Owners of steep, uneven gardens need a battery mower that keeps the grass short without anyone walking the slope behind a machine. Wheels spin on wet grass, a hollow leaves one of them hanging, and a light nose rises on a climb. We want an articulated four-wheel-drive robotic lawn mower that works inside a buried boundary wire, turns in narrow corners and returns to its dock by itself.

The dock exists. It charges with 29.4 V and 2 A through two flat contacts on the mower's tail, one above the other, centred 169 and 192 mm over the ground.

One adult must be able to lift the mower. The owner starts it at the machine, stops it with one press from above, and sets the cutting height without a hand near the blade. It lives outdoors in sun and rain, meets trees and furniture at full speed, and has to satisfy EN 50636-2-107 for robotic mowers.

| Target or limit | Value |
|---|---|
| Yearly volume | 2,000 |
| Length × width × height, at most | 720 × 500 × 330 mm |
| Mass, at most | 20 kg |
| Slope | 55 % in grass, 65 % on firm ground |
| Twist of the ground between front and rear wheels | 12° either way |
| Speed, at least | 25 m/min |
| Cutting width, at least | 220 mm |
| Cutting height, at least | from 30 to 55 mm |
| Running time per charge | 1.5 h |
| Lawn | 1,200 m² |
| Protection | IP44 |
| Blade at rest after a stop | within 2 s |
| Lifting force at the carrying point | 175 N |
| Push on the front / on the stop control | 220 N / 150 N |
| Works cost without dock, aim | 700 euros |

# The design

**What a 55 % slope asks**

1. **Load case.** The specified mass is 18.5 kg, an estimate of all pieces, and I size with its weight, 182 N. With a rolling resistance of 0.1, a 55 % climb takes 182 × (0.482 + 0.088) = 104 N, and 65 % takes 114 N.

2. **Four driven wheels.** The brief asks for them, and a descent shows why. The centre of mass is estimated 135 mm ahead of the rear axle and 131 mm high; the wheelbase is 336 mm. Nose down on 55 %, the front wheels bear 182 × (135 × 0.876 + 131 × 0.482) / 336 = 98 N, the rear ones only 61 N. Holding takes 88 N. On the rear tyres alone that is a grip of 1.4, so they would slide. The front wheels must drive and brake too.

3. **Drive torque.** If the 295 mm rear wheels do all the work on 65 %, each needs 114 × 0.1475 / 2 = 8.4 N m; the gearmotors are rated 12. At 32 rpm they run 29.7 m/min. The 112 mm front wheels match this at 85 rpm. A front wheel with 49 N on it and a grip of 0.8 takes 49 × 0.8 × 0.056 = 2.2 N m before it slips, a tenth over its motor's rating but far under its peak of 5. Each rear shaft runs in two 6001 bearings 8 mm apart; weight and thrust, 86 N together, put 86 × 50 / 8 = 540 N on the outer one, and 53 N sideways at the ground, as across a 55 % slope, adds up to 53 × 147.5 / 8 = 980 N. Its static rating is about 2.4 kN.

**A body that twists but does not bend**

4. **Roll joint.** A rigid body would hang a wheel over a hollow. Front and rear bodies therefore roll ±15° about a hollow pivot at axle height. Steering by a yawing neck loses: at 30° the deck's rear corner, 196 mm off the centreline, swings about 100 mm toward the tyre. That gap would make the mower some 740 mm long, and it still could not turn on the spot.

5. **Pivot.** It is stainless tube, 30 mm outside and 20 inside, in two polymer bushes. Lifting by the tail puts an estimated 18 N m on the neck. At the 26 mm seal groove that is 18,000 / 1,121 = 16 MPa. The four M5 bolts, in rows 37 mm apart, see about 240 N each.

6. **Steered legs.** Spinning about the rear axle's middle needs atan(336 / 160) = 64.5°, so the lock is 65°. Nose down on 65 %, turning a standing 52 mm tyre takes about 50 × 0.8 × 0.052 / 4 = 0.52 N m. A worm gearmotor with a 2:1 gear pair gives 0.9, and the worm holds the angle.

**Keeping the nose down**

7. **Nose weight.** Lifted off the ground, each leg drops 8 mm and its stem leaves a sensor, which stops the drives. A leg of about 1.04 kg stays seated only while its wheel bears more than 8.9 N on 55 %. By a balance of moments, a wheel in grass would bear about 3.3 N without ballast. Moving the 0.82 kg battery to the front axle gives 7.5 N, still short. A 1.3 kg steel block under the nose would give 8.8 N, 0.1 N under the limit. The block therefore weighs 2 kg, which gives 3.3 + 2 × 5.5 / 1.3 = 11.8 N. Two holes in it let a driver through to the front cover's screws. Its steel ends 7 mm to the side of the wire coils and 16 mm below them; that they still read the boundary wire rightly is to be tested. A start or a tussock can still let a leg sink with its wheel on the ground, so above 45 % the tilt sensor bridges the lift line with pulses that end at a jolt. Lifted gently there, the mower would keep its blade turning if the pulses reached it, so they hold up only the wheel drives: the blade has its own latch on the front board, which a hanging leg drops directly. A leg that merely sinks drops it too, and the mower then returns to its dock and waits for the owner; how often is to be tested. Lifted by the tail alone, the mower keeps its blade turning, and that need is missed. A lift sensor at the rear must stop the blade however the tail is raised; the axles there are rigid, so it must weigh the load on them. Its place has to be worked out, and the load at which it trips, below the 53 N that the rear wheels bear nose down on 65 %, 182 × 0.838 − 2 × 50. The model doesn't have this sensor, and its release waits for it.

**A blade that people cannot reach**

8. **Cutter.** An 80 W motor drives a 230 mm four-armed steel blade directly. Its cup turns in a six-start thread of 42 mm lead, so 40 mm of height takes 343°. A single-start thread of 7 mm would need almost six turns and wind up the motor's lead. The lead angle of about 10° barely holds by friction, so a ball plunger clicks into nine settings. The dial is under a pull-off hood.

9. **Comb.** Glass-filled PP teeth surround the blade over 276°, with their feet 21 mm over the ground, 4 under the lowest cut. The gaps are 5 mm at the head and 11 at the foot. The fence is open only toward the rear body. Whether the standard's probes reach the blade there is to be tested; if so, that side needs teeth too.

10. **Bumper.** Two sprung rods slide in the nose for 16 mm. At full speed and the mass limit the mower brings 0.5 × 20 × 0.495² = 2.45 J. With springs of 1.1 mm wire, springs, boot and rubber buffer would take an estimated 2.3 J, too little. Wire of 1.25 mm in four working coils raises the springs' share from 0.52 to 0.90 J, and the whole to 2.3 + 0.38 = 2.7 J. Nose down on 55 %, the weight adds up to 196 × 0.482 × 0.016 = 1.5 J unless the wheels brake; the spinning rotors add more.

11. **Stopping.** The stop button drops a latch without software; only the keypad's start key sets it. When it drops, relays short the wheel motors' windings, and the blade's bridge shorts its own. Friction brakes on four wheels would hold fully; all four gearmotors must get spring-applied ones, though the cost aim suffers. The rear motors end 2 mm from the pivot's tunnel and the front pods pass the comb by about 4, so the wheels must move outward to make room, by at most 26 mm a side within the width limit. Until then, standing still on a slope is missed: the brakes' torque and length, and the wider bodies round them, have to be worked out. The model has neither, and its release waits for them too.

**Power, rain and cables**

12. **Supply.** The pack holds 25.9 × 5 = 130 Wh, or 1.7 h at 75 W. The brakes draw current whenever the mower drives; for 1.5 h all four together may take 25.9 × 5 / 1.5 − 75 = 11 W. It sits in a bay open from below, so changing it leaves the electronics sealed. One 7 mm trunk passes through the pivot with a slack loop. Wheel leads climb through the hollow stems, and their 9 mm plugs pass the 10 mm bores.

13. **Sealing.** Both bodies close on a 3.5 mm silicone cord squeezed to 2.4. Membranes vent them, and notches drain the gutters.

**Making, at 2,000 a year**

- Housings, covers, guards and rims: injection moulded, mostly 2.5 to 3 mm thick with 1° draft. ASA for the covers, PP for guards and bumper, ABS for the rear tub, PP-GF30 for the chassis, PA6-GF30 for loaded parts. In the sun, ABS, PP and PA6 need stabilised grades, to be proved by a weathering test.
- Thin steel and aluminium parts: laser-cut, which saves stamping dies. The ballast is flame-cut from plate.
- Pivot, axle housings, bumper rods, stems and hubs: turned. Pivot housing and blade shield: die-cast aluminium.
- Tyres, boots, keymat and links: moulded rubber.
- Bought: motors, bearings, seals, battery, sensors, screws.

**Assembly and service**

1. Screw both drive units and the pivot housing into the rear tub; bolt the pivot to the front chassis and join the bodies.
2. Add guards and comb, then drum, cup, blade motor and shield.
3. Fit bumper, wire coils and front legs, then boards and key switch.
4. Close the covers on their gaskets; add tail grip, hood, nose weight, battery and rear wheels.
5. Fit the blade, and the key last.

Four screws free the blade, four the battery lid; a cap and one M6 screw free each rear wheel.

**Check against the brief**

| Target | Verdict |
|---|---|
| Size | 642 × 448 × 295 mm without brakes; that they fit within 500 mm of width is still to be shown |
| Mass | 18.5 kg by estimate, which leaves 1.5 kg for the brakes and the wider bodies; to be weighed |
| Slope | torque met: 9.1 N m per rear wheel at 20 kg on 65 %, of 12 rated; legs stay seated in grass with 2.9 N to spare, on firm 65 % with 11.3 − 8.6 = 2.7 N before rolling resistance, by estimate and without brakes; grip and seated legs to be tested |
| Twist | met: 15° for 12° |
| Speed | met: 29.7 m/min for 25 |
| Cut | met: 230 mm wide for 220, 25 to 65 mm high for 30 to 55 |
| Running time | 1.7 h at 75 W, 1.5 h if the brakes take 11 W more; to be tested |
| Lawn | about 700 m² gross per charge, 615 if it lasts 1.5 h, some five charges a day; to be tested |
| Dock | met: contacts at 169 and 192 mm, as the dock's; the way back to it along the wire is to be tested |
| IP44, blade stop, EN 50636-2-107 | to be tested; missed so far: a blade that stops when the tail is lifted, and standing still on a slope |
| Lifting, 175 N | presses the grip against the tub's floor; to be tested, also with the mower's full weight, 182 N and the brakes |
| Front, 220 N | 13 MPa under one rod's shoulder if it takes all; to be tested |
| Stop, 150 N | the cap's rim lands on the cover, not on the switch; to be tested |
| Volume | the processes chosen suit 2,000 a year; the makers' capacity is still to be asked |
| Cost | not costed, which must be done before release; laser-cut flats and plain steel ballast serve it, four brakes weigh on it |

All these weak spots stay open:

- Shorted motors let a stopped mower creep on 55 %, by estimate 2.5 cm/s nose up and 5 nose down.
- Comb teeth can be pressed inward. By estimate they would touch a 250 mm blade, 6 mm away, above 175 N in front and 65 N elsewhere. The 230 mm blade leaves them 16 mm and costs 8 % of the lawn per charge; runs against a step must show that no tooth reaches it or breaks. The manual has the wire laid round low rigid steps.
- A front wheel's carrier yields at about 167 mm³ × 210 MPa / 126 mm = 280 N sideways. A 55 % slope brings the front pair only 88 − 53 = 35 N; a knock on a step has to be measured, and the 5 mm plate thickened if it brings more.
- The bumper has only about 0.2 J to spare at the mass limit, which rotors and a descent can use up; a longer stroke or stiffer springs must be worked out, and runs against a post must show that this is enough.

design.py (build123d, millimetres) builds the pieces and their assembly, and ends with product, the parts list, where each made piece names the folder of its shop programs. Its other words: bodies: what moves as one, the first standing still; joins: how the copies of a body hold; joints: a tree, each at 0 in the pose drawn; stops: copies that meet at the end of a range; couples: gears, screws, belts and cables; followers: pushed along until they touch; rolls: how it runs on the floor; springs: their two ends; cables: drawn only; order: each copy with the way it comes from, and how far; show: about six seconds of the product at work; along: threaded on before the wire is fixed; yearly: how many are made in a year; spec: the ratings, loads, sizes and flows of such a product; drives: what moves each axis; tools: tool points with their payload. Part 1 of 5:

FILE: design.py
"""Articulated four-wheel-drive robotic lawn mower. It drives toward -x; the origin lies under the middle of the rear axle."""

import math
from functools import cache

from build123d import *


# ---- mouldings and screws
DRAFT = 1.0
PIN_DRAFT = 0.6  # bosses, ribs and bores
WALL = 3.0  # tubs
SKIN = 2.5  # covers and guards
COVE, SKIN_COVE, SMALL_COVE = WALL / 2, SKIN / 2, 1.0  # radii of the inside corners: of walls, of skins, of grooves and shoulders
SHUT_OFF = 3.0  # lean of the edges along which cavity and core meet
BIG_SCREW, BIG_PILOT, BIG_CLEAR, BIG_BOSS = 4.2, 3.3, 4.6, 8.4  # thread-forming screws of the housings
SMALL_SCREW, SMALL_PILOT, SMALL_CLEAR, SMALL_BOSS = 2.9, 2.3, 3.2, 6.0  # those of boards and trim
LIP, GROOVE_W, GROOVE_DEEP, BAND = 2.0, 3.8, 5.0, 7.5  # the double rim of both tubs
TUB_INSET = LIP + GROOVE_W
COVER_INSET = 2.6
CORD, CORD_SQUEEZED = 3.5, 2.4  # gasket of silicone sponge
DRAIN_D, DRAIN_DEEP = 6.0, 3.0  # notches in each tub's outer lip let the rain off its gasket
SCREW_SEAL = 1.0  # bonded seals close every screw hole that leads inside
FACE_RING, FACE_GROOVE = 1.5, (2.1, 1.15)  # cord of the small face seals; width and depth of their grooves
TOWER_BORE, TOWER_WALL = 9.0, 2.2  # screw towers
BOARD_T, BOARD_CORNER = 1.6, 3.0
TYRE_STRETCH, BOOT_STRETCH = 1.022, 1.055  # rubber is drawn as moulded, under the size of its seat

# ---- rear wheels
TYRE_D, TYRE_W, TRACK = 295.0, 64.0, 372.0
AXLE_Z = TYRE_D / 2
KNOBS, KNOB_DRAFT = 36, 28.0
KNOB_ROWS = [(0, 147.4, 0, 11, 11, 0), (14, 146.3, 8, 10, 9, 0.5), (26.5, 142.8, 28, 8, 7, 0)]  # across, top radius, lean, length, width, stagger
TYRE_CROWN = [(135.5, 31.5), (139.5, 26), (142.8, 14), (144, 0)]  # radius, across
TYRE_SEAT_R, TYRE_WEB, TYRE_PINCH = 131.0, 6.0, 0.4  # rim and inner plate pinch the web from both sides
TYRE_WEB_DEEP, TYRE_BEAD_DEEP = 4.0, 10.0  # from the seat; the web is 1 deeper than the edges that pinch it
WHEEL_FACE = 30.0
WHEEL_SCREWS, WHEEL_SCREW_R = 8, 108.0
DISH_R, DISH_FLOOR = 95.0, -14.0
HUB_SEAT, HUB_FOOT, HUB_PILOT, HUB_FLANGE, HUB_FLANGE_T, HUB_PCD = 2.0, -24.0, 20.0, 42.0, 7.0, 32.0
HUB_TOP = HUB_SEAT + 3.5
HEX = 10.0  # drive end of the rear shaft
CAP_BORE, CAP_TOP, CAP_RING = 43.0, 38.0, 39.0  # an O-ring grips the cap

# ---- rear drives; distances along the axle are from the centreline
GEARBOX_D, GEARBOX_L, REAR_MOTOR_D, REAR_MOTOR_L, REAR_SHAFT = 56.0, 57.0, 52.0, 42.0, 12.0
GEARBOX_Y, GEARBOX_PCD, GEARBOX_PILOT = 130.0, 39.0, 2.0
MOTOR_SOCKET_Y, MOTOR_SOCKET, MOTOR_PLUG_H, MOTOR_PLUG_GRIP = 41.0, (16.0, 7.0, 9.0), 15.0, 0.05  # sunk in the end cap, so that the motor passes the tub's bore
PAD_Y, AXLE_FLANGE, AXLE_FLANGE_T, AXLE_SCREW = 138.0, 64.0, 5.0, 25.0
AXLE_FLANGE_R, AXLE_NOSE_D, AXLE_NOSE_Y = 41.0, 49.0, 160.0
AXLE_COLLAR_D, AXLE_COLLAR_Y = 50.5, 149.0
AXLE_SPIGOT, PAD_BORE = 56.2, 56.6
AXLE_BEARING = (12, 28, 8, 17.1)  # 6001: bore, outside, width, inner ring
AXLE_SEAL = (12, 22, 7)
AXLE_SCREW_SEAT = 145.0
O_RING, O_RING_SEAT = 2.0, 1.6  # under each flange

# ---- rear body
REAR_RIM, TRAY_FLOOR, TUB_FLOOR = 196.0, 183.0, 66.0
REAR_PLAN = [(-48, 43, 20), (-63, 96, 30), (-63, 139, 8), (132, 139, 9), (151, 104, 150), (164, 68, 6), (149, 67, 3), (158.5, 0, 250)]
TRAY_PLAN = [*REAR_PLAN[:-2], (148, 67, 1.5), REAR_PLAN[-1]]  # inside the tub, the tail's notch leaves room for the radius beside it
WELL_PLAN = [(-31, 46, 10), (-39, 62, 10), (-39, 127, 6), (112, 127, 14)]
REAR_DRAINS = [(-47, 20), (-62, 118), (-42, 138), (50, 138), (115, 138)]
DOME_R, DOME_Z, DECK_Z, DECK_BLEND = 118.0, 164.0, 207.0, 14.0
PANEL_PLAN = [(-70, 75, 1), (122, 75, 24), (134, 6, 5), (170, 5, 1)]
PANEL_STEP = 0.8
REAR_TOWERS, REAR_TOWER_TOP = [(-45.5, 120), (-45.5, -120)], 252.0
TAIL_SCREWS = [(120, 114), (120, -114)]
GRIP_SCREWS = [(134, 48), (134, -48)]
BAY_X, BAY_L, BAY_W, BAY_ROOF = 54.0, 80.0, 144.0, 112.0  # battery bay
BATTERY, BATTERY_PAD = (78.0, 142.0, 42.0), (56.0, 84.0, 6.0)  # the pad is squeezed to 4
LID_SCREWS = [(BAY_X + x, y) for x in (-24, 24) for y in (-82, 82)]
BATTERY_PLUG, PLUG_THREAD, PLUG_SEAL, PLUG_NOSE = (33, -58), 10.0, 1.5, (9.0, 11.0)  # the pack is pushed onto this plug
CHARGE_LEAD, GROMMET_HOLE, CHARGE_WIRE, CHARGE_WIRE_Y = (131, 0), 10.0, 2.0, 1.8
VENT, VENT_HOLE = (126, 85), 7.0  # lets out pressure and the buzzer's sound
KEY_Y, KEY_Z, KEY_THREAD, KEY_FLAT, KEY_SEAL, KEY_NOSE = 90.0, 162.0, 12.0, 5.5, 1.5, 5.0  # the key of the main switch, under the tail
MAIN_BOARD_AT, MAIN_BOARD = (73.0, 0.0, 137.0), (66.0, 236.0)
MAIN_BOARD_HOLES = [(x, y) for x in (-26, 17) for y in (-62, 62)]
GRIP_PLAN = [(120, 65, 6), (163, 65, 4), (168.5, 42, 2), (174, 41, 3)]
GRIP_FOOT, GRIP_TOP, GRIP_FACE = 160.0, 205.0, 173.0
CONTACT, CONTACT_Z, CONTACT_STUD = (68.0, 12.0, 1.5), (169.0, 192.0), 22.0
CONTACT_ACCESS, TERMINAL_T, TERMINAL_L, TERMINAL_D = 10.0, 0.75, 15.0, 4.3  # way of the nut driver; ring terminals
LINER_T, LINER_ROOF, FINGER_PLAN = 2.0, 172.0, (28.0, 116.0, 6.0, 140.0)  # the liner shuts the charge wires off from the fingers' recess

# ---- stop button, rain sensor, keypad
STOP_X, STOP_D, STOP_TOP, STOP_TRAVEL = -10.0, 40.0, 284.0, 3.0
BEZEL_X, BEZEL_R, BEZEL_FRONT, BEZEL_FLOOR, BEZEL_TOP = -8.0, 29.0, -44.0, 266.0, 277.0
BEZEL_SCREWS = [(-35, 20), (-35, -20)]
STOP_STEM, STOP_GUIDE, STOP_SPRING = 4.4, 4.9, (15.0, 1.0, 25.0)  # spring: outside, wire, free length
STOP_GUIDE_TOP, STOP_SEAL = BEZEL_FLOOR + 7, (4.0, 8.0, 3.0)
STOP_BOARD_Z, STOP_BOARD, STOP_BOARD_HOLE = 249.6, (34.0, 46.0), 17.0
SWITCH_CASE, SWITCH_PINS, SWITCH_HOLE, SWITCH_OFFSET = (13.3, 5.3, 7.0), (-5.08, 0, 5.08), 1.2, 3.8  # long-stroke plunger switch
SWITCH_STROKE, SWITCH_GAP = 3.3, 0.3  # it switches after 0.8 +- 0.3, and the cap presses it 2.7
RAIN_PINS, RAIN_PIN_D, RAIN_PIN_L = [(-37, 2.9), (-37, -2.9)], 2.5, 18.0
RAIN_SEAL, BEZEL_DRAIN = 4.5, 10.0
KEYPAD_AT, KEYPAD_TILT, KEYPAD = (65.0, 0.0, 250.0), 37.0, (42.0, 100.0)
KEYS, KEY_X, KEY = (-35.5, -12, 12, 35.5), -8.0, 15.0
LAMPS, LAMP_D = [(13, 35), (9, 0), (13, -35)], 3.0
KEYMAT_T = 4.2
KEYPAD_SILL = (83.5, 236.0, 5.0)  # x, z and fall of the sill on which rain runs out of the keypad's recess

# ---- body joint, on the axle's height
ROLL = 15.0
PIVOT_D, PIVOT_BORE, PIVOT_FLATS = 30.0, 20.0, 27.0
PIVOT_GROOVE = (28.6, 1.6)  # DIN 471, 30
PIVOT_SEAL, PIVOT_SEAL_X, TRUNK_D = (26.0, 3.3), -56.0, 7.0  # groove of the O-ring that seals in the front bush
NECK_D, BOOT_GAP = 52.0, 0.5  # gap
NECK_FLANGE, NECK_FLANGE_X = (60.0, 54.0, 6.0), -80.0
PIVOT_SPIGOT, SPIGOT_FLATS = 28.0, 26.0  # shoulder and flats place the flange, which is welded on its front face
NECK_RING, NECK_INSERT, NECK_SINK = 36.0, (6.0, 7.0), 11.2  # O-ring round the weld, brass inserts, countersinks
NECK_BOLTS = [(y, z) for y in (-23, 23) for z in (-18.5, 18.5)]
HOUSING_FACE, HOUSING_FLANGE, HOUSING_D = -41.0, (86.0, 58.0, 6.0), 44.0
HOUSING_SCREWS = [(y, z) for y in (-34, 34) for z in (-19, 19)]
HOUSING_FRONT, HOUSING_REAR, BULKHEAD_X, TUNNEL_TOP = -71.8, 26.0, 20.0, 176.0
BUSH = (34.0, 26.0, 42.0, 2.0)  # outside, length, flange, flange thickness
LEVER_X, LEVER_T, LEVER_REACH, LEVER_HALF, LEVER_TIP = HOUSING_REAR + BUSH[3] + 0.2, 4.0, 47.0, 8.0, 3.0
PIVOT_FRONT, PIVOT_REAR = -89.0, 37.0
BUFFER, BUFFER_Y = (14.0, 12.0), 40.0
BUFFER_TOP = AXLE_Z - (LEVER_REACH - LEVER_TIP) * math.sin(math.radians(ROLL)) - (LEVER_HALF - LEVER_TIP) * math.cos(math.radians(ROLL)) - LEVER_TIP

# ---- front body
FRONT_RIM, ARM_FLOOR, SUMP_FLOOR = 180.0, 136.0, 98.0
FRONT_PLAN = [(-412, 44, 10), (-394, 66, 25), (-371, 196, 40), (-300, 196, 35), (-300, 80, 62), (-80, 80, 18)]
SUMP_PLAN = [(-264, 60.5, 36), (-80, 60.5, 15)]
FRONT_DRAINS = [(-411, 25), (-381.5, 131), (-301, 150), (-230, 79), (-110, 79), (-81, 45)]
FRONT_VENT = (-388, 0)
CROWN_X, CROWN_Z, CROWN_R = -65.0, 238.0, 2400.0  # the cover falls toward the nose on this arc
PLATEAU_PLAN, PLATEAU_H = [(-370, 56.5, 36), (-89, 56.5, 34)], 13.0
SPINE_SEAM = (-92.0, 59.0, 72.0)  # x, and from where to where in y
HOOD_PLAN, HOOD_TOP, HOOD_BEVEL = [(-245, 48, 47), (-97, 48, 28)], 271.0, 5.0
HOOD_STUDS, HOOD_STUD, HOOD_BUSH, HOOD_BUSH_Z = [(-234, 0), (-118, 26), (-118, -26)], 4.4, (4.0, 8.0, 8.0), 252.0  # the hood pulls off its studs to bare the height dial
BADGE_PLAN, BADGE_X, BADGE_T = [(-33.5, 0, 150), (-29, 37.5, 6), (27, 26, 12), (32, 0, 60)], -318.0, 2.5
PLATE_PLAN, PLATE_T, PLATE_X = [(-9, 19, 4), (9, 21, 4)], 1.0, -385.5
SHOULDER_SLOT = (-338.0, 186.0)
FRONT_TOWERS = [(x, s * y) for x, y in [(-100, 62), (-270, 66), (-390, 38), (-371, 92)] for s in (1, -1)]
FRONT_BOARD_AT, FRONT_BOARD = (-318.0, 0.0, 161.5), (124.0, 102.0)
FRONT_BOARD_HOLES = [(x, y) for x in (-54, 52) for y in (-44, 44)]
COILS, COIL, COIL_SEAT, COIL_LEAD = [(-367, -63), (-367, 63)], (14.0, 12.0), 149.0, 4.9  # pick-up coils of the boundary wire

# ---- nose weight: it keeps the front wheels gripping, and their legs seated, on the steepest climb
SLOPE, STEEPEST, BRIDGED_SLOPE = 55, 65, 45  # percent: rated in grass; at most, on firm ground; from where the lift line is bridged
WEIGHT_X, WEIGHT, WEIGHT_CORNER = -388.0, (56.0, 98.0, 50.0), 6.0  # a block of steel plate under the nose and the bumper's boot
WEIGHT_SEAT, WEIGHT_BOSS_TOP = ARM_FLOOR - 3, 147.5  # it stands off the floor, so that the vent breathes; its bosses and ribs stay under the bumper rods
WEIGHT_SCREW_X, WEIGHT_SCREW_Y, WEIGHT_CLEAR = (-393.0, -367.0), 20.0, 5.5  # M5 screws into inserts like the neck's
WEIGHT_SCREWS = [(x, s * WEIGHT_SCREW_Y) for x in WEIGHT_SCREW_X for s in (-1, 1)]
WEIGHT_PINS, WEIGHT_PIN, WEIGHT_PIN_HOLE = [(-399, 0), (-367, 0)], (4.0, 6.0), (4.5, 6.0)  # across and long; two pins place it, one way round only

# ---- guards
BLADE_X = -192.0
GUARD_R, GUARD_TOP, COMB_FOOT, GUARD_INNER, APRON_FOOT = 137.0, 171.0, 32.0, 56.0, 118.0
GUARD_LEAN = 5.0
WING_PLAN = [(-303, GUARD_INNER, 1), (-303, 181, 1), (-286, 181, 3), (-277, 195, 9), (-214, 204, 260), (-157, 196, 4), (-150, 146, 14), (-106, 123, 80), (-83, 84, 10), (-83, GUARD_INNER, 1)]
GUARD_PITCH = 4.8
GUARD_RINGS = [(123, 6.0), (114, 5.6), (106, 5.2), (98.5, 4.8), (91.5, 4.5), (84.5, 4.2)]  # radius, hole
WING_ROWS = [((-267, 186), (-221, 190.5), (-174, 188), 13), ((-273, 177.5), (-229, 183.5), (-187, 183.5), 12), ((-278, 168.5), (-238, 176.5), (-200, 178.5), 11), ((-282, 160), (-247, 169), (-213, 172), 10), ((-286, 150), (-256.5, 159), (-225.5, 164.5), 9)]
WING_HOLES = (6.2, 3.8)  # first and last of a row
COMB_GAPS, COMB_GAP, COMB_TOP = (-257, -231, -205, -179), 11.0, 54.0
TOE_PLAN = [(-160, 184, 1), (-160, 196.5, 1), (-145, 196.5, 2), (-152, 184, 1)]
GUARD_SCREWS = [(-286, 75), (-226, 64), (-136, 64)]  # they hold the blade comb too

# ---- blade comb: it stands round the blade, 4 below its lowest setting, and is open only toward the rear body
RING_R, RING_FOOT, RING_TOP, RING_OPEN = 131.0, 21.0, ARM_FLOOR - SKIN, 42.0  # inside at the foot; half the angle of the opening there
RING_TEETH, RING_PITCH, RING_GAP, RING_GAP_TOP = 31, 9.0, 5.0, 80.0  # the gaps widen from their heads to 11 at the foot: grass passes, a finger does not
RING_FIN, RING_FIN_TOP = (6.0, 3.4), 116.0  # height and root of each tooth's fin
RING_FRONT_TEETH, RING_FRONT_FIN = 9, 12.0  # the teeth between the wheel pods meet what passes under the bumper, and have higher fins
RING_FLANGE_R, RING_FLANGE_ANGLE, RING_SPOKE = 110.0, 48.0, 14.0
RING_RIB, RING_RIB_FOOT = 2.4, (84.0, SUMP_FLOOR)  # ribs brace the wall against the rails; their foot at the wall and over the shield
RING_RIB_Y, RING_CROSS_X, RING_KNEE_X, RING_WEBS = 57.5, -70.0, 38.0, 3  # they pass between the sump and the screws' heads

# ---- bumper
BUMPER_PLAN = [(-466, 40, 640), (-456.7, 119.5, 600), (-443, 176, 9), (-413, 184, 3), (-427, 123, 300), (-438.5, 46, 60)]
BUMPER_FOOT, BUMPER_TOP, BUMPER_BACK, BUMPER_TRAVEL = 118.0, 172.0, -438.0, 16.0
BUMPER_LEDGE = (2.5, 1.2)  # width and depth of the step along the bar's back
BIB_FOOT, BIB_HALF, BIB_GAPS, BIB_GAP = 70.0, (122.0, 104.0), 8, (12.0, 16.0, 24.0)  # the front wall goes on down as a toothed bib; width, height and pitch of its gaps
PLUG_HOLE, PLUG_HEAD, PLUG_SEAT = 20.0, 24.0, -464.6  # way of the driver to the rods' nuts
ROD_Y, ROD_Z, ROD_D, ROD_END_D = 20.0, 154.0, 8.0, 6.0
NOSE_X, GUIDE_X = -406.6, -344.0
ROD_FRONT, ROD_REAR, ROD_FLATS = -453.5, -332.0, (7.0, 8.0)  # across and along the spanner flats
ROD_GROMMET, ROD_SEAT, WIDE_WASHER = (12.0, 16.0, 2.0), BUMPER_BACK - 0.6, (6.4, 18.0, 1.6)  # grommet: hole, flange, its thickness
ROD_NUT, ROD_SHOULDER = ROD_SEAT - WALL - ROD_GROMMET[2] - WIDE_WASHER[2], ROD_SEAT + ROD_GROMMET[2] + WIDE_WASHER[2]
BUMPER_SPRING, BUMP_MAGNET, MAGNET, MAGNET_SEAT = (15.0, 1.25, 31.0), (4.0, 6.0), (4.0, 3.0), 4.1  # spring: outside, wire, free length; four working coils
SPRING_WASHER = (8.4, 16.0, 1.6)  # it clamps the boot's floor on the nose
BELLOWS, BELLOWS_WALL, BELLOWS_FOLD, BELLOWS_PRESS = (83.0, 31.0), 1.5, 4.0, 0.5  # it is moulded longer than it sits, so that its lip presses on the bar
BOOT_BUFFER, BOOT_BUFFER_TRAVEL = (18.0, 7.0), 5.0  # a rubber tube in the boot takes the last of the stroke
LINK_EYES, LINK_Z, LINK_TAB, LINK_W = [(-425, 171), (-375, 184)], (138.0, 168.0), (154.0, 160.0), 9.0
LINK_MIDDLE, LINK_BODY, LINK_LEG, LINK_ROOF, LINK_SLEEVE = 29.5, 32.0, 4.0, 6.0, 6.0  # legs, roof and sleeves

# ---- cutter, drawn at 45 of 25 to 65
CUT_Z, CUT_RANGE, BLADE_D, BLADE_T = 45.0, 20.0, 230.0, 2.0
BLADE_TIP, BLADE_ROOT, BLADE_PCD, BLADE_PILOT, BLADE_FLANGE = 7.0, 30.0, 32.0, 14.0, 8.0
BLADE_BEVEL, BLADE_EDGE, BLADE_LAND = 30.0, 55.0, 0.2  # angle, length and land of each cutting edge
BLADE_MOTOR, BLADE_MOTOR_PCD, SHAFT, SHAFT_WASHER = (57.0, 70.0), 40.0, 8.0, 1.6
CUP_D, CUP_FOOT, CUP_BRIM, CUP_GLAND, MOTOR_RING = 72.0, 72.0, 196.0, 2.6, 52.0  # the cup's O-ring is greased
CUP_RELIEF = 0.1  # above the O-ring's run the wall falls away by so much
CUP_GATE_R, GATE_DIMPLE = 31.0, (9.0, 0.8)  # the stub of the cup's gate lies in this dimple of the shield; across and deep
THREAD_LEAD, THREAD_STARTS, THREAD_DEEP, THREAD_ROOT, THREAD_CREST, THREAD_FOOT = 42.0, 6, 3.0, 5.0, 1.8, 136.0
THREAD_PITCH = THREAD_LEAD / THREAD_STARTS
DETENT_Z = LUG_Z = THREAD_FOOT + THREAD_LEAD / 4 + 2 * THREAD_PITCH
DRUM_BORE, DRUM_FOOT, DRUM_TOP, DRUM_SCREW_R = CUP_D + 2 * THREAD_DEEP + 0.6, 106.0, CUP_BRIM - CUT_RANGE, 50.0
SEAL_PLATE_T, SHIELD_D, SHIELD_T = 1.0, 136.0, 2.0
SHIELD_BOSS, SHIELD_FLAT = 49.0, 23.0  # the motor sits on this boss, so that the shield sheds its heat in the blade's draught
YOKE_T, YOKE_W, YOKE_SCREW_R, BLADE_LEAD_R = 3.0, 28.0, 47.0, 22.0
DIAL_D, DIAL_TOP, DIAL_FOOT, DIAL_FLUTES, DIAL_POINTER = 58.0, 266.5, 251.5, 12, 33.0
DIAL_JOURNAL, DIAL_SLEEVE, DIAL_SQUARE, DIAL_SHAFT = 25.0, (242.0, 254.0), 16.0, (174.0, 237.0)  # the square slides in the cup's yoke
DIAL_TICK, DIAL_STEP = (33.5, 38.5), 45.0  # a tick and a notch for each click of 5 and for both ends
DETENT_TRACK = 356.0  # the ball runs on one start of the thread, which is unbroken over this angle

# ---- steered front wheels; local y points outboard from the swivel axis
SWIVEL_X, SWIVEL_Y, STEER = -336.0, 160.0, 65.0  # the lock is enough to spin on the spot
FRONT_TYRE_D, FRONT_TYRE_W = 112.0, 52.0
FRONT_AXLE_Z = FRONT_TYRE_D / 2
FRONT_KNOBS, FRONT_KNOB_ROWS = 18, [(0, 55.8, 0, 9, 9, 0), (16, 55.4, 6, 9, 10, 0.5)]
FRONT_RIM_R, FRONT_WEB = 46.0, 23.0
RIM_KEYS, RIM_KEY = 24, (3.4, 2.4)  # width and height; they drive the tyre, and their inner ends keep it on
FRONT_HUB_D, FRONT_HUB_Z, FRONT_HEX = 16.0, (20.0, 32.0), 7.0  # knurled, and moulded into the rim
FRONT_MOTOR, FRONT_MOTOR_FACE, FRONT_MOTOR_PCD = (36.0, 70.0), 12.0, 28.0
POD_SCREW_R, POD_FLANGE_R, POD_END, POD_LEAD = 26.0, 31.0, -69.0, -61.5
POD_RING, POD_LEAD_SEAL, MOTOR_OUTLET = 41.0, (4.0, 10.0, 3.5), 14.0
WHEEL_PLUG_D = 9.0  # the motor's plug passes the pod's hole, the carrier's slot and the stem; the seals are split
CARRIER_T, CARRIER_BEND, CARRIER_Z, CARRIER_Y, CARRIER_W = 5.0, 6.5, 124.0, -29.0, 50.0
CARRIER_SCREWS, CARRIER_SLOT = [(x, y) for x in (-12, 12) for y in (-8, 8)], (10.0, 8.0, 3.0)  # slot: width, and how far it runs on below and beyond the knee
LEAD_D, LEAD_CLIP_T, LEAD_CLIP_SCREW = 4.0, 1.2, (10.0, -17.0)  # a clip holds the lead under the carrier, 6 over the tread
STEM_D, STEM_BORE, STEM_FLAT, STEM_FLANGE, STEM_PILOT, STEM_TOP = 15.0, 10.0, 6.5, 38.0, 14.0, 194.0
LIFT = 8.0  # off the ground, each leg drops so far out of its sensor's reach
SLEEVE_BORE, SLEEVE_FLANGE, SLEEVE_TOP = STEM_D + 0.15, (23.5, 1.5), 170.0  # the stem slides in it
STEM_BEARING, STEM_BEARING_Z = (20, 32, 7, 23.8), (137.0, 157.0)  # 6804
STEM_SEAT = STEM_BEARING[1] - 0.08  # press fit, bored after moulding
GEAR_TEETH, PINION_TEETH, MODULE, GEAR_Z, GEAR_TOP = 32, 16, 1.5, 164.0, 178.0
PINION_Y = -MODULE * (GEAR_TEETH + PINION_TEETH) / 2
BRACKET_Z, BRACKET_T, SENSOR_R, SENSOR_ANGLE = 179.0, 3.0, 17.0, -60.0
TAB_ANGLE, TAB_R, TAB_W, TAB_BEND, LIFT_SENSOR_Z, LIFT_SENSOR_GAP = 225.0, 16.0, 11.0, 4.0, 191.0, 0.7  # the lift sensor looks at the stem's end from this tab
BRACKET_SCREWS = [(x, y) for x in (-21, 21) for y in (-32, -56)]
WORM_SCREWS = [(x, y) for x in (-25, 8) for y in (-9, 9)]  # in the gearmotor's own frame

# ---- sockets on the boards; each plug fits only sockets that are wired for it
PLUGS = {"Battery": (21.7, 7.4, 17.0), "Motor": (18.7, 7.4, 17.0), "Power": (15.7, 7.4, 17.0), "Wheel": (15.7, 7.4, 22.0), "Charge": (7.9, 8.5, 16.0), "Key": (7.4, 5.8, 10.0),
         "Keypad": (15.9, 4.5, 8.0), "Signal": (13.9, 4.5, 8.0), "Sensor": (11.9, 4.5, 8.0), "Stop": (9.9, 4.5, 8.0), "Coil": (7.9, 4.5, 8.0), "Rain": (5.9, 4.5, 8.0)}  # length, width, height
SOCKETS = {  # board: reference: plug, x, y, turn
    "Main": {"J1": ("Battery", 9, -104, 0), "J2": ("Motor", -22, -83.5, 0), "J3": ("Motor", -22, 80.5, 0), "J4": ("Power", -13, 44, 0), "J5": ("Keypad", 26, 12, 0),
             "J6": ("Stop", 26, -30, 0), "J7": ("Rain", 26, 40, 0), "J8": ("Charge", 26, -77, 0), "J9": ("Key", 27, -50, 0)},
    "Front": {"J1": ("Motor", 36, -44, 90), "J2": ("Power", 52, 26, 0), "J3": ("Wheel", 8, -35, 90), "J4": ("Wheel", 8, 35, 90), "J5": ("Signal", -18, -44, 90), "J6": ("Signal", -18, 44, 90),
              "J7": ("Sensor", -36, -44, 90), "J8": ("Sensor", -36, 44, 90), "J9": ("Coil", -50, -24, 0), "J10": ("Coil", -50, 24, 0)},
    "Keypad": {"J1": ("Keypad", 5.5, 0, 0)},
    "Stop": {"J1": ("Stop", -10, 0, 0)},
}
CHARGE_PITCH, CHARGE_HOLE = 3.96, 1.7  # pins of the JST VH socket
BUMP_SENSOR_X = ROD_REAR  # over the magnet's pole: 18 mT at rest; the field falls after 2.5 of travel, then reverses, and the switch stays off

UP, DOWN = (0, 0, 1), (0, 0, -1)
SIDES = (-1, 1)  # left, right


# ================================================================ shapes that many pieces share
def tan(degrees):
    return math.tan(math.radians(degrees))


def polar(radius, count, start=0.0):
    return [(radius * math.cos(math.radians(start + 360 * k / count)), radius * math.sin(math.radians(start + 360 * k / count))) for k in range(count)]


def both(half):
    """A whole plan from the corners of its right half."""
    return half + [(x, -y, r) for x, y, r in half[::-1] if y]


def oblong(length, width, radius, x=0.0, y=0.0):
    return [(x + a * length / 2, y + b * width / 2, radius) for a, b in ((-1, -1), (1, -1), (1, 1), (-1, 1))]


def outline(plan, inset=0.0, z=0.0, least=0.8):
    """Straights and arcs through the corners (x, y, radius) of a plan, set in by inset; no radius falls under least."""
    points = [Vector(x, y, z) for x, y, _ in plan]
    hand = math.copysign(1, sum(a.X * b.Y - b.X * a.Y for a, b in zip(points, points[1:] + points[:1])))
    arcs = []
    for k, corner in enumerate(points):
        come, go = (corner - points[k - 1]).normalized(), (points[(k + 1) % len(points)] - corner).normalized()
        turn = math.atan2(come.cross(go).Z, come.dot(go))
        corner = corner + (Vector(UP).cross(come + go)).normalized() * (hand * inset / math.cos(turn / 2))
        radius = max(plan[k][2] - inset * hand * math.copysign(1, turn), least)
        run = radius * abs(math.tan(turn / 2))
        arcs.append((corner - come * run, corner + (go - come).normalized() * radius * (1 / math.cos(turn / 2) - 1), corner + go * run))
    edges = []
    for arc, following in zip(arcs, arcs[1:] + arcs[:1]):
        edges.append(Edge.make_three_point_arc(*arc))
        if (following[0] - arc[2]).length > 1e-6:
            edges.append(Edge.make_line(arc[2], following[0]))
    return Wire(edges)


def drafted(plan, z0, z1, inset=0.0, draft=DRAFT, least=0.8):
    """A plan drawn from z0 to z1, narrowing on its way by the draft."""
    return Solid.make_loft([outline(plan, inset, z0, least), outline(plan, inset + abs(z1 - z0) * tan(draft), z1, least)], ruled=True)


def pin(at, way, d, length, draft=PIN_DRAFT):
    """A boss or core pin of diameter d at its root, narrowing by the draft."""
    plane = Plane(origin=at, z_dir=way)
    return Solid.make_cone(d / 2, d / 2 - length * tan(draft), length, plane) if draft else Solid.make_cylinder(d / 2, length, plane)


def boss(at, way, d, length):
    """A drafted boss of diameter d at its free end, from where it runs along way to its root."""
    return pin(at, way, d, length, -PIN_DRAFT)


def pilot(at, way, d, depth):
    return pin(at, way, d + 0.4 * depth * tan(PIN_DRAFT), depth, 0.5 if depth > 8 else 0)


def block(x0, x1, y0, y1, z0, z1):
    return Solid.make_box(x1 - x0, y1 - y0, z1 - z0, Plane(origin=(x0, y0, z0)))


def frustum(length, width, z0, z1, less):
    """A rectangle at z0 that has lost less on each side at z1."""
    rings = [[(a * (length / 2 - off), b * (width / 2 - off), z) for a, b in ((-1, -1), (1, -1), (1, 1), (-1, 1))] for z, off in ((z0, 0), (z1, less))]
    walls = [[rings[0][k - 1], rings[0][k], rings[1][k], rings[1][k - 1]] for k in range(4)]
    return Solid(Shell([Face(Wire.make_polygon(corners)) for corners in rings + walls]))


def rib(a, b, z0, z1, thick, draft=PIN_DRAFT):
    """A drafted rib between two points of the plan, thick at its root z0."""
    length, angle = math.dist(a, b), math.degrees(math.atan2(b[1] - a[1], b[0] - a[0]))
    return Location(((a[0] + b[0]) / 2, (a[1] + b[1]) / 2, 0), (0, 0, angle)) * frustum(length, thick, z0, z1, abs(z1 - z0) * tan(draft))


def turned(*profile):
    """A body of revolution about z through the points (radius, z)."""
    return Solid.revolve(Face(Wire.make_polygon([(r, 0, z) for r, z in profile])), 360, Axis.Z)


def rounded(solid, radius, top=True):
    """The solid with the edge of its top or bottom face rounded."""
    return solid.fillet(radius, solid.faces().sort_by(Axis.Z)[-1 if top else 0].edges())


def round_top(solid, radius, way=1):
    """The solid with the rim of its curved top rounded, or with way -1 that of its bottom."""
    tops = [f for f in solid.faces() if way * f.normal_at().Z > 0.3]
    return solid.fillet(radius, [e for f in tops for e in f.edges() if sum(any(e.is_same(o) for o in g.edges()) for g in tops) == 1])


def roots(shape, z):
    """The edges along which walls and bosses stand on the flat face at height z."""
    return shape.faces().filter_by_position(Axis.Z, z - 0.01, z + 0.01).sort_by(SortBy.AREA)[-1].inner_wires().edges()


def coved(solid, z, radius):
    """The solid with a radius at the root of what stands on its flat face at height z."""
    return solid.fillet(radius, roots(solid, z))


def corners_at(section, *points):
    """The corners of a sketch at these points."""
    return [section.vertices().sort_by_distance(point)[0] for point in points]


def facing(at, way, x_dir=None):
    """The place of a piece whose z axis points along way."""
    return Plane(origin=at, z_dir=way, x_dir=x_dir).location


def tub_body(plan, rim, floor, inset=0.0):
    """The outside of a tub's wall and floor, or with inset its room."""
    return drafted(plan, rim, floor + inset, TUB_INSET + inset)


def tub_room(plan, rim, floor):
    """The room in a tub, rounded where wall and floor meet."""
    return rounded(drafted(plan, rim, floor + WALL, TUB_INSET + WALL, least=COVE + 0.3), COVE, top=False)


def rim_band(plan, rim):
    return drafted(plan, rim, rim - BAND) - drafted(plan, rim + 1, rim - BAND - 1, TUB_INSET + 1)


def rim_groove(plan, rim):
    return rounded(drafted(plan, rim, rim - GROOVE_DEEP, LIP) - drafted(plan, rim, rim - GROOVE_DEEP, TUB_INSET, -DRAFT), SMALL_COVE, top=False)


def rim_drains(places, rim):
    return [pin((x, s * y, rim), DOWN, DRAIN_D, DRAIN_DEEP, 3) for x, y in places for s in SIDES]


def arch(width, foot, top, x0, x1, flare=1.0):
    """A round-headed gap between two teeth, open at its foot, where it is wider by flare on each side; it runs from x0 to x1."""
    r = width / 2
    head = Edge.make_three_point_arc((x0, -r, top - r), (x0, 0, top), (x0, r, top - r))
    legs = Wire.make_polygon([head @ 1, (x0, r + flare, foot), (x0, -r - flare, foot), head @ 0], close=False)
    return Solid.extrude(Face(Wire([head, *legs.edges()])), (x1 - x0, 0, 0))


def tower(x, y, floor, top):
    """A hollow screw tower and its two cores: the counterbore from below and the screw's hole."""
    return boss((x, y, top), DOWN, TOWER_BORE + 2 * TOWER_WALL, top - floor - 1), [boss((x, y, top - WALL), DOWN, TOWER_BORE, top - floor - WALL), pin((x, y, top), DOWN, BIG_CLEAR, WALL, 0)]


def post(x, y, floor, top):
    """A tall boss for a small screw, and its cores from both ends."""
    shaft = turned((0, floor + 1), (4.6, floor + 1), (4.2, top - 11), (SMALL_BOSS / 2 + 0.1, top - 9), (SMALL_BOSS / 2, top), (0, top))
    return Pos(x, y) * shaft, [pilot((x, y, top), DOWN, SMALL_PILOT, 9.5), boss((x, y, top - 12), DOWN, 4.4, top - 12 - floor)]


def face_groove(bore, z, way):
    """The groove of a small O-ring in the face at z; way is +1 if the material lies above."""
    middle, (width, deep) = (bore + FACE_RING) / 2, FACE_GROOVE
    return turned((middle - width / 2, z), (middle + width / 2, z), (middle + width / 2, z + way * deep), (middle - width / 2, z + way * deep))


def knobs(rows, count, notched=False):
    """The tread blocks of a tyre about z. The middle row is dimpled; if notched, so is the next, toward one corner."""
    out = []
    for row, (across, top, lean, length, width, stagger) in enumerate(rows):
        flare = 5.5 * tan(KNOB_DRAFT)
        stud = frustum(width - 0.8 + 2 * flare, length - 0.8 + 2 * flare, -5.5, 0, flare)
        if not across:
            stud -= frustum(4.6, 4.6, 0.5, -1.2, 0.9)
        for side in SIDES if across else (1,):
            one = stud - Pos(side * 2.4, 1) * frustum(7, 4, 0.5, -1.2, 0.9) if notched and row == 1 else stud
            one = Location((top, 0, side * across), (0, 90 - side * lean, 0)) * one
            out += [one.rotate(Axis.Z, 90 + 360 * (k + stagger) / count) for k in range(count)]
    return out


def gear_outline(teeth, backlash=0.15):
    """Involute teeth of 20 degrees, with a tooth on +x."""
    pitch = MODULE * teeth / 2
    base, root, tip = pitch * math.cos(math.radians(20)), pitch - 1.25 * MODULE, pitch + MODULE
    involute = lambda r: math.sqrt(max(r * r / base**2 - 1, 0)) - math.acos(min(base / r, 1))
    half = lambda r: (math.pi * MODULE / 2 - backlash) / (2 * pitch) + involute(pitch) - involute(r)
    at = lambda r, angle: (r * math.cos(angle), r * math.sin(angle))
    flank, edges = (root, pitch, tip), []
    for k in range(teeth):
        mid, following = 2 * math.pi * k / teeth, 2 * math.pi * (k + 1) / teeth
        edges += [Edge.make_three_point_arc(*(at(r, mid - half(r)) for r in flank)), Edge.make_line(at(tip, mid - half(tip)), at(tip, mid + half(tip))),
                  Edge.make_three_point_arc(*(at(r, mid + half(r)) for r in flank[::-1])), Edge.make_line(at(root, mid + half(root)), at(root, following - half(root)))]
    return Face(Wire(edges))


def d_shaft(d, flat, z0, z1):
    """A shaft or bore with a flat toward +x."""
    return pin((0, 0, z0), UP, d, z1 - z0, 0) - block(flat, d, -d, d, z0 - 1, z1 + 1)


# ================================================================ rear body
KEYPAD_PLACE = Location(KEYPAD_AT, (0, KEYPAD_TILT, 0))
AXLE = {s: facing((0, 0, AXLE_Z), (0, s, 0), (1, 0, 0)) for s in SIDES}
NECK = facing((0, 0, AXLE_Z), (1, 0, 0), (0, 1, 0))  # its z is the product's x
AXLE_SCREWS = [(x * AXLE_SCREW, y * AXLE_SCREW) for x in SIDES for y in SIDES]
KEY_WAY = (math.cos(math.radians(DRAFT)), 0, -math.sin(math.radians(DRAFT)))  # square to the well's rear wall
KEY_PLACE = facing((WELL_PLAN[-1][0] - (TRAY_FLOOR - KEY_Z) * tan(DRAFT), KEY_Y, KEY_Z), KEY_WAY, (0, 1, 0))


def well_body(inset=0.0):
    well = drafted(both(WELL_PLAN), TRAY_FLOOR + WALL + 1, TUB_FLOOR + inset, inset - (WALL + 1) * tan(DRAFT))
    return rounded(well, 5 - inset, top=False)


def bay_body(grow=0.0):
    return rounded(drafted(oblong(BAY_L, BAY_W, 4, BAY_X), TUB_FLOOR + grow / 2, BAY_ROOF + grow, -grow), 1.5 + grow)


def axle_pad_cores():
    """The side slide's pins, along the axle: the bore for the drive unit, the seat of its O-ring, the screws' pilots."""
    return [boss((0, 0, PAD_Y - 18), UP, PAD_BORE, 18), pin((0, 0, PAD_Y), DOWN, GEARBOX_D + 5.4, O_RING_SEAT, 0), *[pilot((x, y, PAD_Y), DOWN, BIG_PILOT, 12) for x, y in AXLE_SCREWS]]


def housing_pad_cores():
    """The front slide's pins: the bore through wall and bulkhead, the seat of the O-ring, the screws' pilots."""
    return [pin((0, 0, HOUSING_FACE), UP, HOUSING_D + 0.3, BULKHEAD_X + 5 - HOUSING_FACE), pin((0, 0, HOUSING_FACE), UP, HOUSING_D + 5.4, O_RING_SEAT, 0),
            *[pilot((y, z, HOUSING_FACE), UP, BIG_PILOT, 11.2) for y, z in HOUSING_SCREWS]]


def key_core():
    """The rear slide's pin, whose flat keeps the key switch from turning."""
    return facing((WELL_PLAN[-1][0], KEY_Y, KEY_Z), (1, 0, 0), (0, 1, 0)) * d_shaft(KEY_THREAD + 0.3, KEY_FLAT + 0.1, -WALL - 1, 1)


@cache
def make_rear_tub():
    plan, roof = both(REAR_PLAN), BAY_ROOF + WALL
    with BuildPart() as tub:
        outside = tub_body(plan, REAR_RIM, TRAY_FLOOR) + well_body() + rim_band(plan, REAR_RIM)
        add(coved(coved(outside, TRAY_FLOOR, COVE), REAR_RIM - BAND, SKIN_COVE))
        # pads for the drive units and the pivot housing
        for side in SIDES:
            add(AXLE[side] * boss((0, 0, PAD_Y), DOWN, 64.6, 14).fuse(*[boss((x, y, PAD_Y), DOWN, BIG_BOSS, 14) for x, y in AXLE_SCREWS]))
            fillet(tub.faces().sort_by_distance((BAY_X, side * PAD_Y, AXLE_Z))[0].inner_wires().edges(), SMALL_COVE)
        add([NECK * b for b in (boss((0, 0, HOUSING_FACE), UP, 52.4, 13), *[boss((y, z, HOUSING_FACE), UP, BIG_BOSS, 13) for y, z in HOUSING_SCREWS])])
        room = tub_room(both(TRAY_PLAN), REAR_RIM, TRAY_FLOOR) + well_body(WALL)
        add([coved(room, TRAY_FLOOR + WALL, WALL), rim_groove(plan, REAR_RIM)], mode=Mode.SUBTRACT)
        # battery bay, open below
        add(bay_body(WALL))
        fillet(roots(tub, TUB_FLOOR + WALL), COVE)
        # the tunnel whose bulkhead carries the pivot housing's far end
        tunnel = oblong(BULKHEAD_X + 2.2 + 40, 57, 4, (BULKHEAD_X + 2.2 - 40) / 2)
        add((drafted(tunnel, TUNNEL_TOP, TUB_FLOOR + 1, 0, -0.5) - drafted(tunnel, TUNNEL_TOP, TUB_FLOOR + 1, 2.2, 0.5)) & well_body(WALL / 2))
        fillet(tub.edges(Select.NEW).filter_by(lambda e: e.center().Z < TUNNEL_TOP - 1), SMALL_COVE)
        # bosses of the lid; sockets of the roll stops and posts of the main board on the bay's roof
        add([boss((x, y, TUB_FLOOR + 17), DOWN, BIG_BOSS, 16) for x, y in LID_SCREWS])
        add([boss((LEVER_X + LEVER_T / 2, s * BUFFER_Y, BUFFER_TOP - BUFFER[1] + 5), DOWN, BUFFER[0] + 4, 8) for s in SIDES])
        posts = [post(MAIN_BOARD_AT[0] + x, y, BAY_ROOF, MAIN_BOARD_AT[2]) for x, y in MAIN_BOARD_HOLES]
        towers = [tower(x, y, TRAY_FLOOR, REAR_TOWER_TOP) for x, y in REAR_TOWERS]
        add([body for body, _ in posts + towers])
        add([core for _, cores in posts + towers for core in cores], mode=Mode.SUBTRACT)
        add(bay_body(), mode=Mode.SUBTRACT)
        add([pin((LEVER_X + LEVER_T / 2, s * BUFFER_Y, BUFFER_TOP - BUFFER[1]), UP, BUFFER[0] - 0.6, 6, 0) for s in SIDES], mode=Mode.SUBTRACT)
        add([pilot((x, y, TUB_FLOOR), UP, BIG_PILOT, 14.5) for x, y in LID_SCREWS], mode=Mode.SUBTRACT)
        add([pin((x, y, TRAY_FLOOR), UP, BIG_CLEAR, WALL, 0) for x, y in TAIL_SCREWS + GRIP_SCREWS], mode=Mode.SUBTRACT)
        add([pin((x, y, TRAY_FLOOR + WALL), DOWN, 7.2, SCREW_SEAL, 0) for x, y in GRIP_SCREWS], mode=Mode.SUBTRACT)
        add([pin((*BATTERY_PLUG, roof), DOWN, PLUG_THREAD + 0.2, WALL, 0), pin((*CHARGE_LEAD, TRAY_FLOOR), UP, GROMMET_HOLE, WALL, 0), pin((*VENT, TRAY_FLOOR), UP, VENT_HOLE, WALL, 0)], mode=Mode.SUBTRACT)
        add([AXLE[side] * core for side in SIDES for core in axle_pad_cores()], mode=Mode.SUBTRACT)
        add([*[NECK * core for core in housing_pad_cores()], key_core(), *rim_drains(REAR_DRAINS, REAR_RIM)], mode=Mode.SUBTRACT)
    return tub.part


def dome_body(inset, side_inset):
    """The rear cover's barrel, which runs out into the tail deck."""
    radius, blend = DOME_R - inset, DECK_BLEND + inset
    centre = Vector(math.sqrt((DOME_R + DECK_BLEND) ** 2 - (DECK_Z + DECK_BLEND - DOME_Z) ** 2), DECK_Z + DECK_BLEND)
    meet = Vector(0, DOME_Z) + (centre - Vector(0, DOME_Z)).normalized() * radius
    front, foot = (-80, DOME_Z + math.sqrt(radius**2 - 80**2)), REAR_RIM - 10
    with BuildPart() as barrel:
        with BuildSketch(Plane.XZ):
            with BuildLine():
                ThreePointArc(front, (0, DOME_Z + radius), meet)
                RadiusArc(meet, (centre.X, DECK_Z - inset), -blend)
                Polyline((centre.X, DECK_Z - inset), (180, DECK_Z - inset), (180, foot), (-80, foot), front)
            make_face()
        extrude(amount=150, both=True)
        add(drafted(both(REAR_PLAN), REAR_RIM - GROOVE_DEEP + CORD_SQUEEZED, 290, COVER_INSET + side_inset, least=COVE if inset > 0 else 0.8), mode=Mode.INTERSECT)
    return barrel.part.solid()

@cache
def rear_skin(inset=0.0):
    """The outside of the rear cover with the recesses for bezel and keypad, or with inset its room."""
    bezel = drafted([(-75, -30, 1), (BEZEL_X + 30, -30, 30), (BEZEL_X + 30, 30, 30), (-75, 30, 1)], BEZEL_FLOOR - inset, 290, -inset * 0.7, -20)
    over = block(-60, 60, -80, 80, -inset, 60)
    keypad = drafted(oblong(45, 105, 7, 71.5), 222, 290, -inset, -8) & KEYPAD_PLACE * over & Location((KEYPAD_SILL[0], 0, KEYPAD_SILL[1]), (0, KEYPAD_SILL[2], 0)) * over
    with BuildPart() as skin:
        add(round_top(dome_body(inset, inset), SKIN_COVE if inset else 2.4))
        if not inset:
            add(round_top(dome_body(-PANEL_STEP, 0.4), 2) & drafted(both(PANEL_PLAN), DECK_Z - 1, 290))
        add([rounded(bezel, SMALL_COVE + inset, top=False), round_top(keypad.solid(), SMALL_COVE + inset, -1)], mode=Mode.SUBTRACT)
        if inset:
            fillet(skin.edges(Select.NEW), SMALL_COVE)
    return skin.part


def keypad_slot():
    return drafted(oblong(13, 22, 2, KEYPAD_AT[0] + 3), KEYPAD_AT[2] - 14, KEYPAD_AT[2] + 8, 0, -DRAFT)


@cache
def make_rear_cover():
    under = BEZEL_FLOOR - SKIN
    seats = [(x, y, REAR_TOWER_TOP) for x, y in REAR_TOWERS] + [(x, y, TRAY_FLOOR + WALL) for x, y in TAIL_SCREWS + GRIP_SCREWS]
    with BuildPart() as cover:
        add(rear_skin())
        add(rear_skin(SKIN), mode=Mode.SUBTRACT)
        add([boss(seat, UP, BIG_BOSS, 30) & (rear_skin(SKIN / 2) + block(100, 160, -130, 130, TRAY_FLOOR, REAR_RIM)) for seat in seats])
        add([pilot(seat, UP, BIG_PILOT, 17) for seat in seats], mode=Mode.SUBTRACT)
        # guide of the stop button and bosses of its board
        add(boss((STOP_X, 0, STOP_GUIDE_TOP), DOWN, STOP_SEAL[1] + 3.4, 8))
        add([boss((STOP_X, s * STOP_BOARD_HOLE, STOP_BOARD_Z + BOARD_T), UP, SMALL_BOSS, under + 1 - STOP_BOARD_Z - BOARD_T) for s in SIDES])
        add([pilot((STOP_X, s * STOP_BOARD_HOLE, STOP_BOARD_Z + BOARD_T), UP, SMALL_PILOT, 11) for s in SIDES], mode=Mode.SUBTRACT)
        add([pin((STOP_X, 0, under), UP, STOP_GUIDE, 10, -0.5), pin((STOP_X, 0, STOP_GUIDE_TOP), DOWN, STOP_SEAL[1] - 0.3, STOP_SEAL[2], 0)], mode=Mode.SUBTRACT)
        add([pin((x, y, under), UP, d, SKIN, 0) for places, d in ((BEZEL_SCREWS, SMALL_CLEAR), (RAIN_PINS, RAIN_SEAL - 0.4)) for x, y in places], mode=Mode.SUBTRACT)
        add(keypad_slot(), mode=Mode.SUBTRACT)
    return cover.part


def bezel_body(inset=0.0):
    plan = [(BEZEL_FRONT, -BEZEL_R, 3), (BEZEL_X + BEZEL_R, -BEZEL_R, BEZEL_R), (BEZEL_X + BEZEL_R, BEZEL_R, BEZEL_R), (BEZEL_FRONT, BEZEL_R, 3)]
    return rounded(drafted(plan, BEZEL_FLOOR, BEZEL_TOP - inset, inset, 2, SMALL_COVE + 0.2), SMALL_COVE if inset else 2)


def bezel_drains():
    return [Pos(BEZEL_FRONT + 1, s * BEZEL_DRAIN) * frustum(6, 4, BEZEL_FLOOR, BEZEL_FLOOR + 1.5, 0.3) for s in SIDES]


def make_stop_bezel():
    collar = BEZEL_FLOOR + STOP_TRAVEL + 2
    with BuildPart() as bezel:
        add(bezel_body())
        add([bezel_body(2), *bezel_drains()], mode=Mode.SUBTRACT)
        add(boss((STOP_X, 0, collar), UP, STOP_D + 4.6, BEZEL_TOP - collar - 1))
        fillet(roots(bezel, BEZEL_TOP - 2), SMALL_COVE)
        add([boss((x, y, BEZEL_FLOOR), UP, SMALL_BOSS, 10) for x, y in BEZEL_SCREWS])
        add([boss((x, y, BEZEL_TOP - 3.5), UP, 6.2, 2.5) for x, y in RAIN_PINS])
        add(pin((STOP_X, 0, collar), UP, STOP_D + 0.6, 10, -PIN_DRAFT), mode=Mode.SUBTRACT)
        add([pilot((x, y, BEZEL_FLOOR), UP, SMALL_PILOT, 8.5) for x, y in BEZEL_SCREWS], mode=Mode.SUBTRACT)
        add([pin((x, y, BEZEL_FLOOR), UP, RAIN_PIN_D + 0.1, 12, 0) for x, y in RAIN_PINS], mode=Mode.SUBTRACT)
    return bezel.part


def make_stop_cap():
    foot, tip, r = BEZEL_FLOOR + STOP_TRAVEL, STOP_BOARD_Z + BOARD_T + SWITCH_CASE[2] + SWITCH_STROKE + SWITCH_GAP, STOP_D / 2
    with BuildPart() as cap:
        with BuildSketch(Plane.XZ) as section:
            Polygon((0, STOP_TOP), (0, tip), (STOP_STEM / 2 - 0.2, tip), (STOP_STEM / 2, STOP_TOP - 2), (r - 2.2, STOP_TOP - 2), (r - 2, foot), (r + 2, foot), (r + 2, foot + 2), (r, foot + 2), (r - 0.2, STOP_TOP), align=None)
            fillet(section.vertices().group_by(Axis.Y)[-1].sort_by(Axis.X)[-1], 2.5)
            fillet(corners_at(section, (STOP_STEM / 2, STOP_TOP - 2), (r - 2.2, STOP_TOP - 2)), SMALL_COVE)
        revolve(axis=Axis.Z)
    return cap.part


def make_keymat():
    with BuildPart() as mat:
        with BuildSketch():
            RectangleRounded(*KEYPAD, 4)
        extrude(amount=KEYMAT_T)
        with BuildSketch(Plane.XY.offset(KEYMAT_T)):
            with Locations(*[(KEY_X, y) for y in KEYS]):
                RectangleRounded(KEY, KEY, 3)
        extrude(amount=0.8, taper=20)
        with BuildSketch():
            RectangleRounded(KEYPAD[0] - 6, KEYPAD[1] - 6, 2)
        extrude(amount=KEYMAT_T - 1.6, taper=2, mode=Mode.SUBTRACT)
        with BuildSketch(Plane.XY.offset(KEYMAT_T - 1.6)):
            with Locations(*[(KEY_X, y) for y in KEYS]):
                Circle(2)
        extrude(amount=-0.35)  # pips 0.2 over the switches
        with Locations(*[(x, y, KEYMAT_T) for x, y in LAMPS]):
            Hole(LAMP_D / 2 - 0.15)
    return mat.part


def grip_body(inset=0.0):
    bar = drafted(both(GRIP_PLAN), GRIP_FOOT, GRIP_TOP - inset, inset, least=SMALL_COVE + 0.2)
    tub = drafted(both(REAR_PLAN), TRAY_FLOOR - inset, GRIP_TOP + 1, -0.3 - inset, -DRAFT)
    return (bar if inset else rounded(bar, 2)) - rounded(tub, COVE + inset, top=False)


def contact_stud_cores():
    return [pin((GRIP_FACE + 1, s * CONTACT_STUD, z), (-1, 0, 0), 3.4, 5, 0) for s in SIDES for z in CONTACT_Z]


def contact_access_cores():
    """The front slide's pins, through the walls that face the tub."""
    return [pin((GRIP_PLAN[0][0] - 5, s * CONTACT_STUD, z), (1, 0, 0), CONTACT_ACCESS + 1, reach, 0.5) for s in SIDES for z, reach in zip(CONTACT_Z, (10, 48))]


def make_tail_grip():
    with BuildPart() as grip:
        add(grip_body())
        add(round_top(grip_body(WALL), SMALL_COVE), mode=Mode.SUBTRACT)
        add(block(GRIP_FACE, GRIP_FACE + 5, -50, 50, GRIP_FOOT, GRIP_TOP), mode=Mode.SUBTRACT)  # upright seat of the contacts
        add(contact_stud_cores() + contact_access_cores(), mode=Mode.SUBTRACT)
        add([pin((x, y, TRAY_FLOOR), DOWN, BIG_CLEAR, WALL, 0) for x, y in GRIP_SCREWS], mode=Mode.SUBTRACT)
        add(pin((*CHARGE_LEAD, TRAY_FLOOR), DOWN, GROMMET_HOLE + 4, WALL, 0), mode=Mode.SUBTRACT)
    return grip.part


def finger_recess(grow=0.0):
    return rounded(drafted(oblong(*FINGER_PLAN), GRIP_FOOT, LINER_ROOF + grow, -grow, 3), 2 + grow)


def make_grip_liner():
    """It closes the grip's mouth. Its ribs take the fingers' pull to the grip, and the wires run between the middle two."""
    length, _, _, x = FINGER_PLAN
    roof, ceiling = LINER_ROOF + LINER_T / 2, TRAY_FLOOR - WALL
    with BuildPart() as liner:
        add([drafted(both(GRIP_PLAN), GRIP_FOOT, GRIP_FOOT + LINER_T, WALL + 0.3), finger_recess(LINER_T)])
        fillet(roots(liner, GRIP_FOOT + LINER_T), LINER_T / 3)
        add([boss((*place, ceiling), DOWN, BIG_BOSS, ceiling - roof) for place in GRIP_SCREWS])
        add([rib((x - length / 2 + 3, y), (x + length / 2 - 3, y), roof, ceiling, 1.3) for y in (-32, -10, 10, 32)])
        add([finger_recess(), *[pin((*place, LINER_ROOF), UP, BIG_CLEAR + 0.2, ceiling - LINER_ROOF) for place in GRIP_SCREWS]], mode=Mode.SUBTRACT)
    return liner.part


def make_charging_contact():
    with BuildPart() as contact:
        with BuildSketch():
            RectangleRounded(CONTACT[0], CONTACT[1], 3)
            with GridLocations(2 * CONTACT_STUD, 0, 2, 1):
                Circle(1.5, mode=Mode.SUBTRACT)  # M3 clinch studs
        extrude(amount=CONTACT[2])
    return contact.part


LID_PLAN = oblong(BAY_L + 14, BAY_W + 38, 8, BAY_X)


def make_battery_lid():
    with BuildPart() as lid:
        add(drafted(LID_PLAN, TUB_FLOOR, TUB_FLOOR - 8))
        add(rounded(drafted(LID_PLAN, TUB_FLOOR - 8, TUB_FLOOR - SKIN, 2.2), SKIN_COVE), mode=Mode.SUBTRACT)
        add([rib((BAY_X - BAY_L / 2 - 6, y), (BAY_X + BAY_L / 2 + 6, y), TUB_FLOOR - 1, TUB_FLOOR - 7, 1.6) for y in (-70, -35, 0, 35, 70)])
        with Locations(*[(x, y, TUB_FLOOR) for x, y in LID_SCREWS]):
            Hole(BIG_CLEAR / 2)
    return lid.part


def make_battery_pad():
    with BuildPart() as pad:
        with BuildSketch():
            RectangleRounded(*BATTERY_PAD[:2], 5)
        extrude(amount=BATTERY_PAD[2])
    return pad.part


# ================================================================ rear drives and wheels
def make_axle_housing():
    _, outside, width, _ = AXLE_BEARING
    seat, face = GEARBOX_Y + GEARBOX_PILOT + 2 * width, PAD_Y + AXLE_FLANGE_T
    with BuildPart() as housing:
        with BuildSketch(Plane.XY.offset(PAD_Y)):
            Rectangle(AXLE_FLANGE, AXLE_FLANGE)
            Circle(AXLE_FLANGE_R, mode=Mode.INTERSECT)
        extrude(amount=AXLE_FLANGE_T)
        with BuildSketch(Plane.XZ):
            Polygon((0, GEARBOX_Y), (AXLE_SPIGOT / 2 - 0.8, GEARBOX_Y), (AXLE_SPIGOT / 2, GEARBOX_Y + 0.8), (AXLE_SPIGOT / 2, PAD_Y), (AXLE_COLLAR_D / 2, face), (AXLE_COLLAR_D / 2, AXLE_COLLAR_Y),
                    (AXLE_NOSE_D / 2, AXLE_COLLAR_Y), (AXLE_NOSE_D / 2, AXLE_NOSE_Y - 0.8), (AXLE_NOSE_D / 2 - 0.8, AXLE_NOSE_Y), (0, AXLE_NOSE_Y), align=None)
        revolve(axis=Axis.Z)
        add(turned((0, GEARBOX_Y), (outside / 2 + 0.5, GEARBOX_Y), (outside / 2, GEARBOX_Y + 0.5), (outside / 2, seat), (AXLE_SEAL[1] / 2, seat),
                   (AXLE_SEAL[1] / 2, AXLE_NOSE_Y - 0.5), (AXLE_SEAL[1] / 2 + 0.5, AXLE_NOSE_Y), (0, AXLE_NOSE_Y)), mode=Mode.SUBTRACT)
        with Locations(*[(x, y, AXLE_NOSE_Y) for x, y in polar(GEARBOX_PCD / 2, 4, 45)]):
            CounterBoreHole(2.25, 4, AXLE_NOSE_Y - AXLE_SCREW_SEAT)
        with Locations(*[(x, y, face) for x, y in AXLE_SCREWS]):
            Hole(2.25)
    return housing.part


@cache
def make_rear_tyre():
    crown = TYRE_CROWN + [(r, -z) for r, z in TYRE_CROWN[-2::-1]]
    seat = round(TYRE_SEAT_R / TYRE_STRETCH, 1) - 0.2
    inside = [(seat, TYRE_W / 2), (seat, TYRE_WEB / 2 + TYRE_PINCH), (seat - TYRE_WEB_DEEP, TYRE_WEB / 2 + TYRE_PINCH), (seat - TYRE_WEB_DEEP - 1, TYRE_WEB), (seat - TYRE_BEAD_DEEP, TYRE_WEB)]
    with BuildPart() as tyre:
        with BuildSketch(Plane.XZ):
            with BuildLine():
                ThreePointArc(*crown[:1], (137.9, 29.2), crown[1])
                ThreePointArc(crown[1], crown[3], crown[5])
                ThreePointArc(crown[5], (137.9, -29.2), crown[6])
                Polyline(crown[0], *inside, *[(r, -z) for r, z in inside[::-1]], crown[6])
            make_face()
        revolve(axis=Axis.Z)
        add(knobs(KNOB_ROWS, KNOBS, notched=True))
    return tyre.part
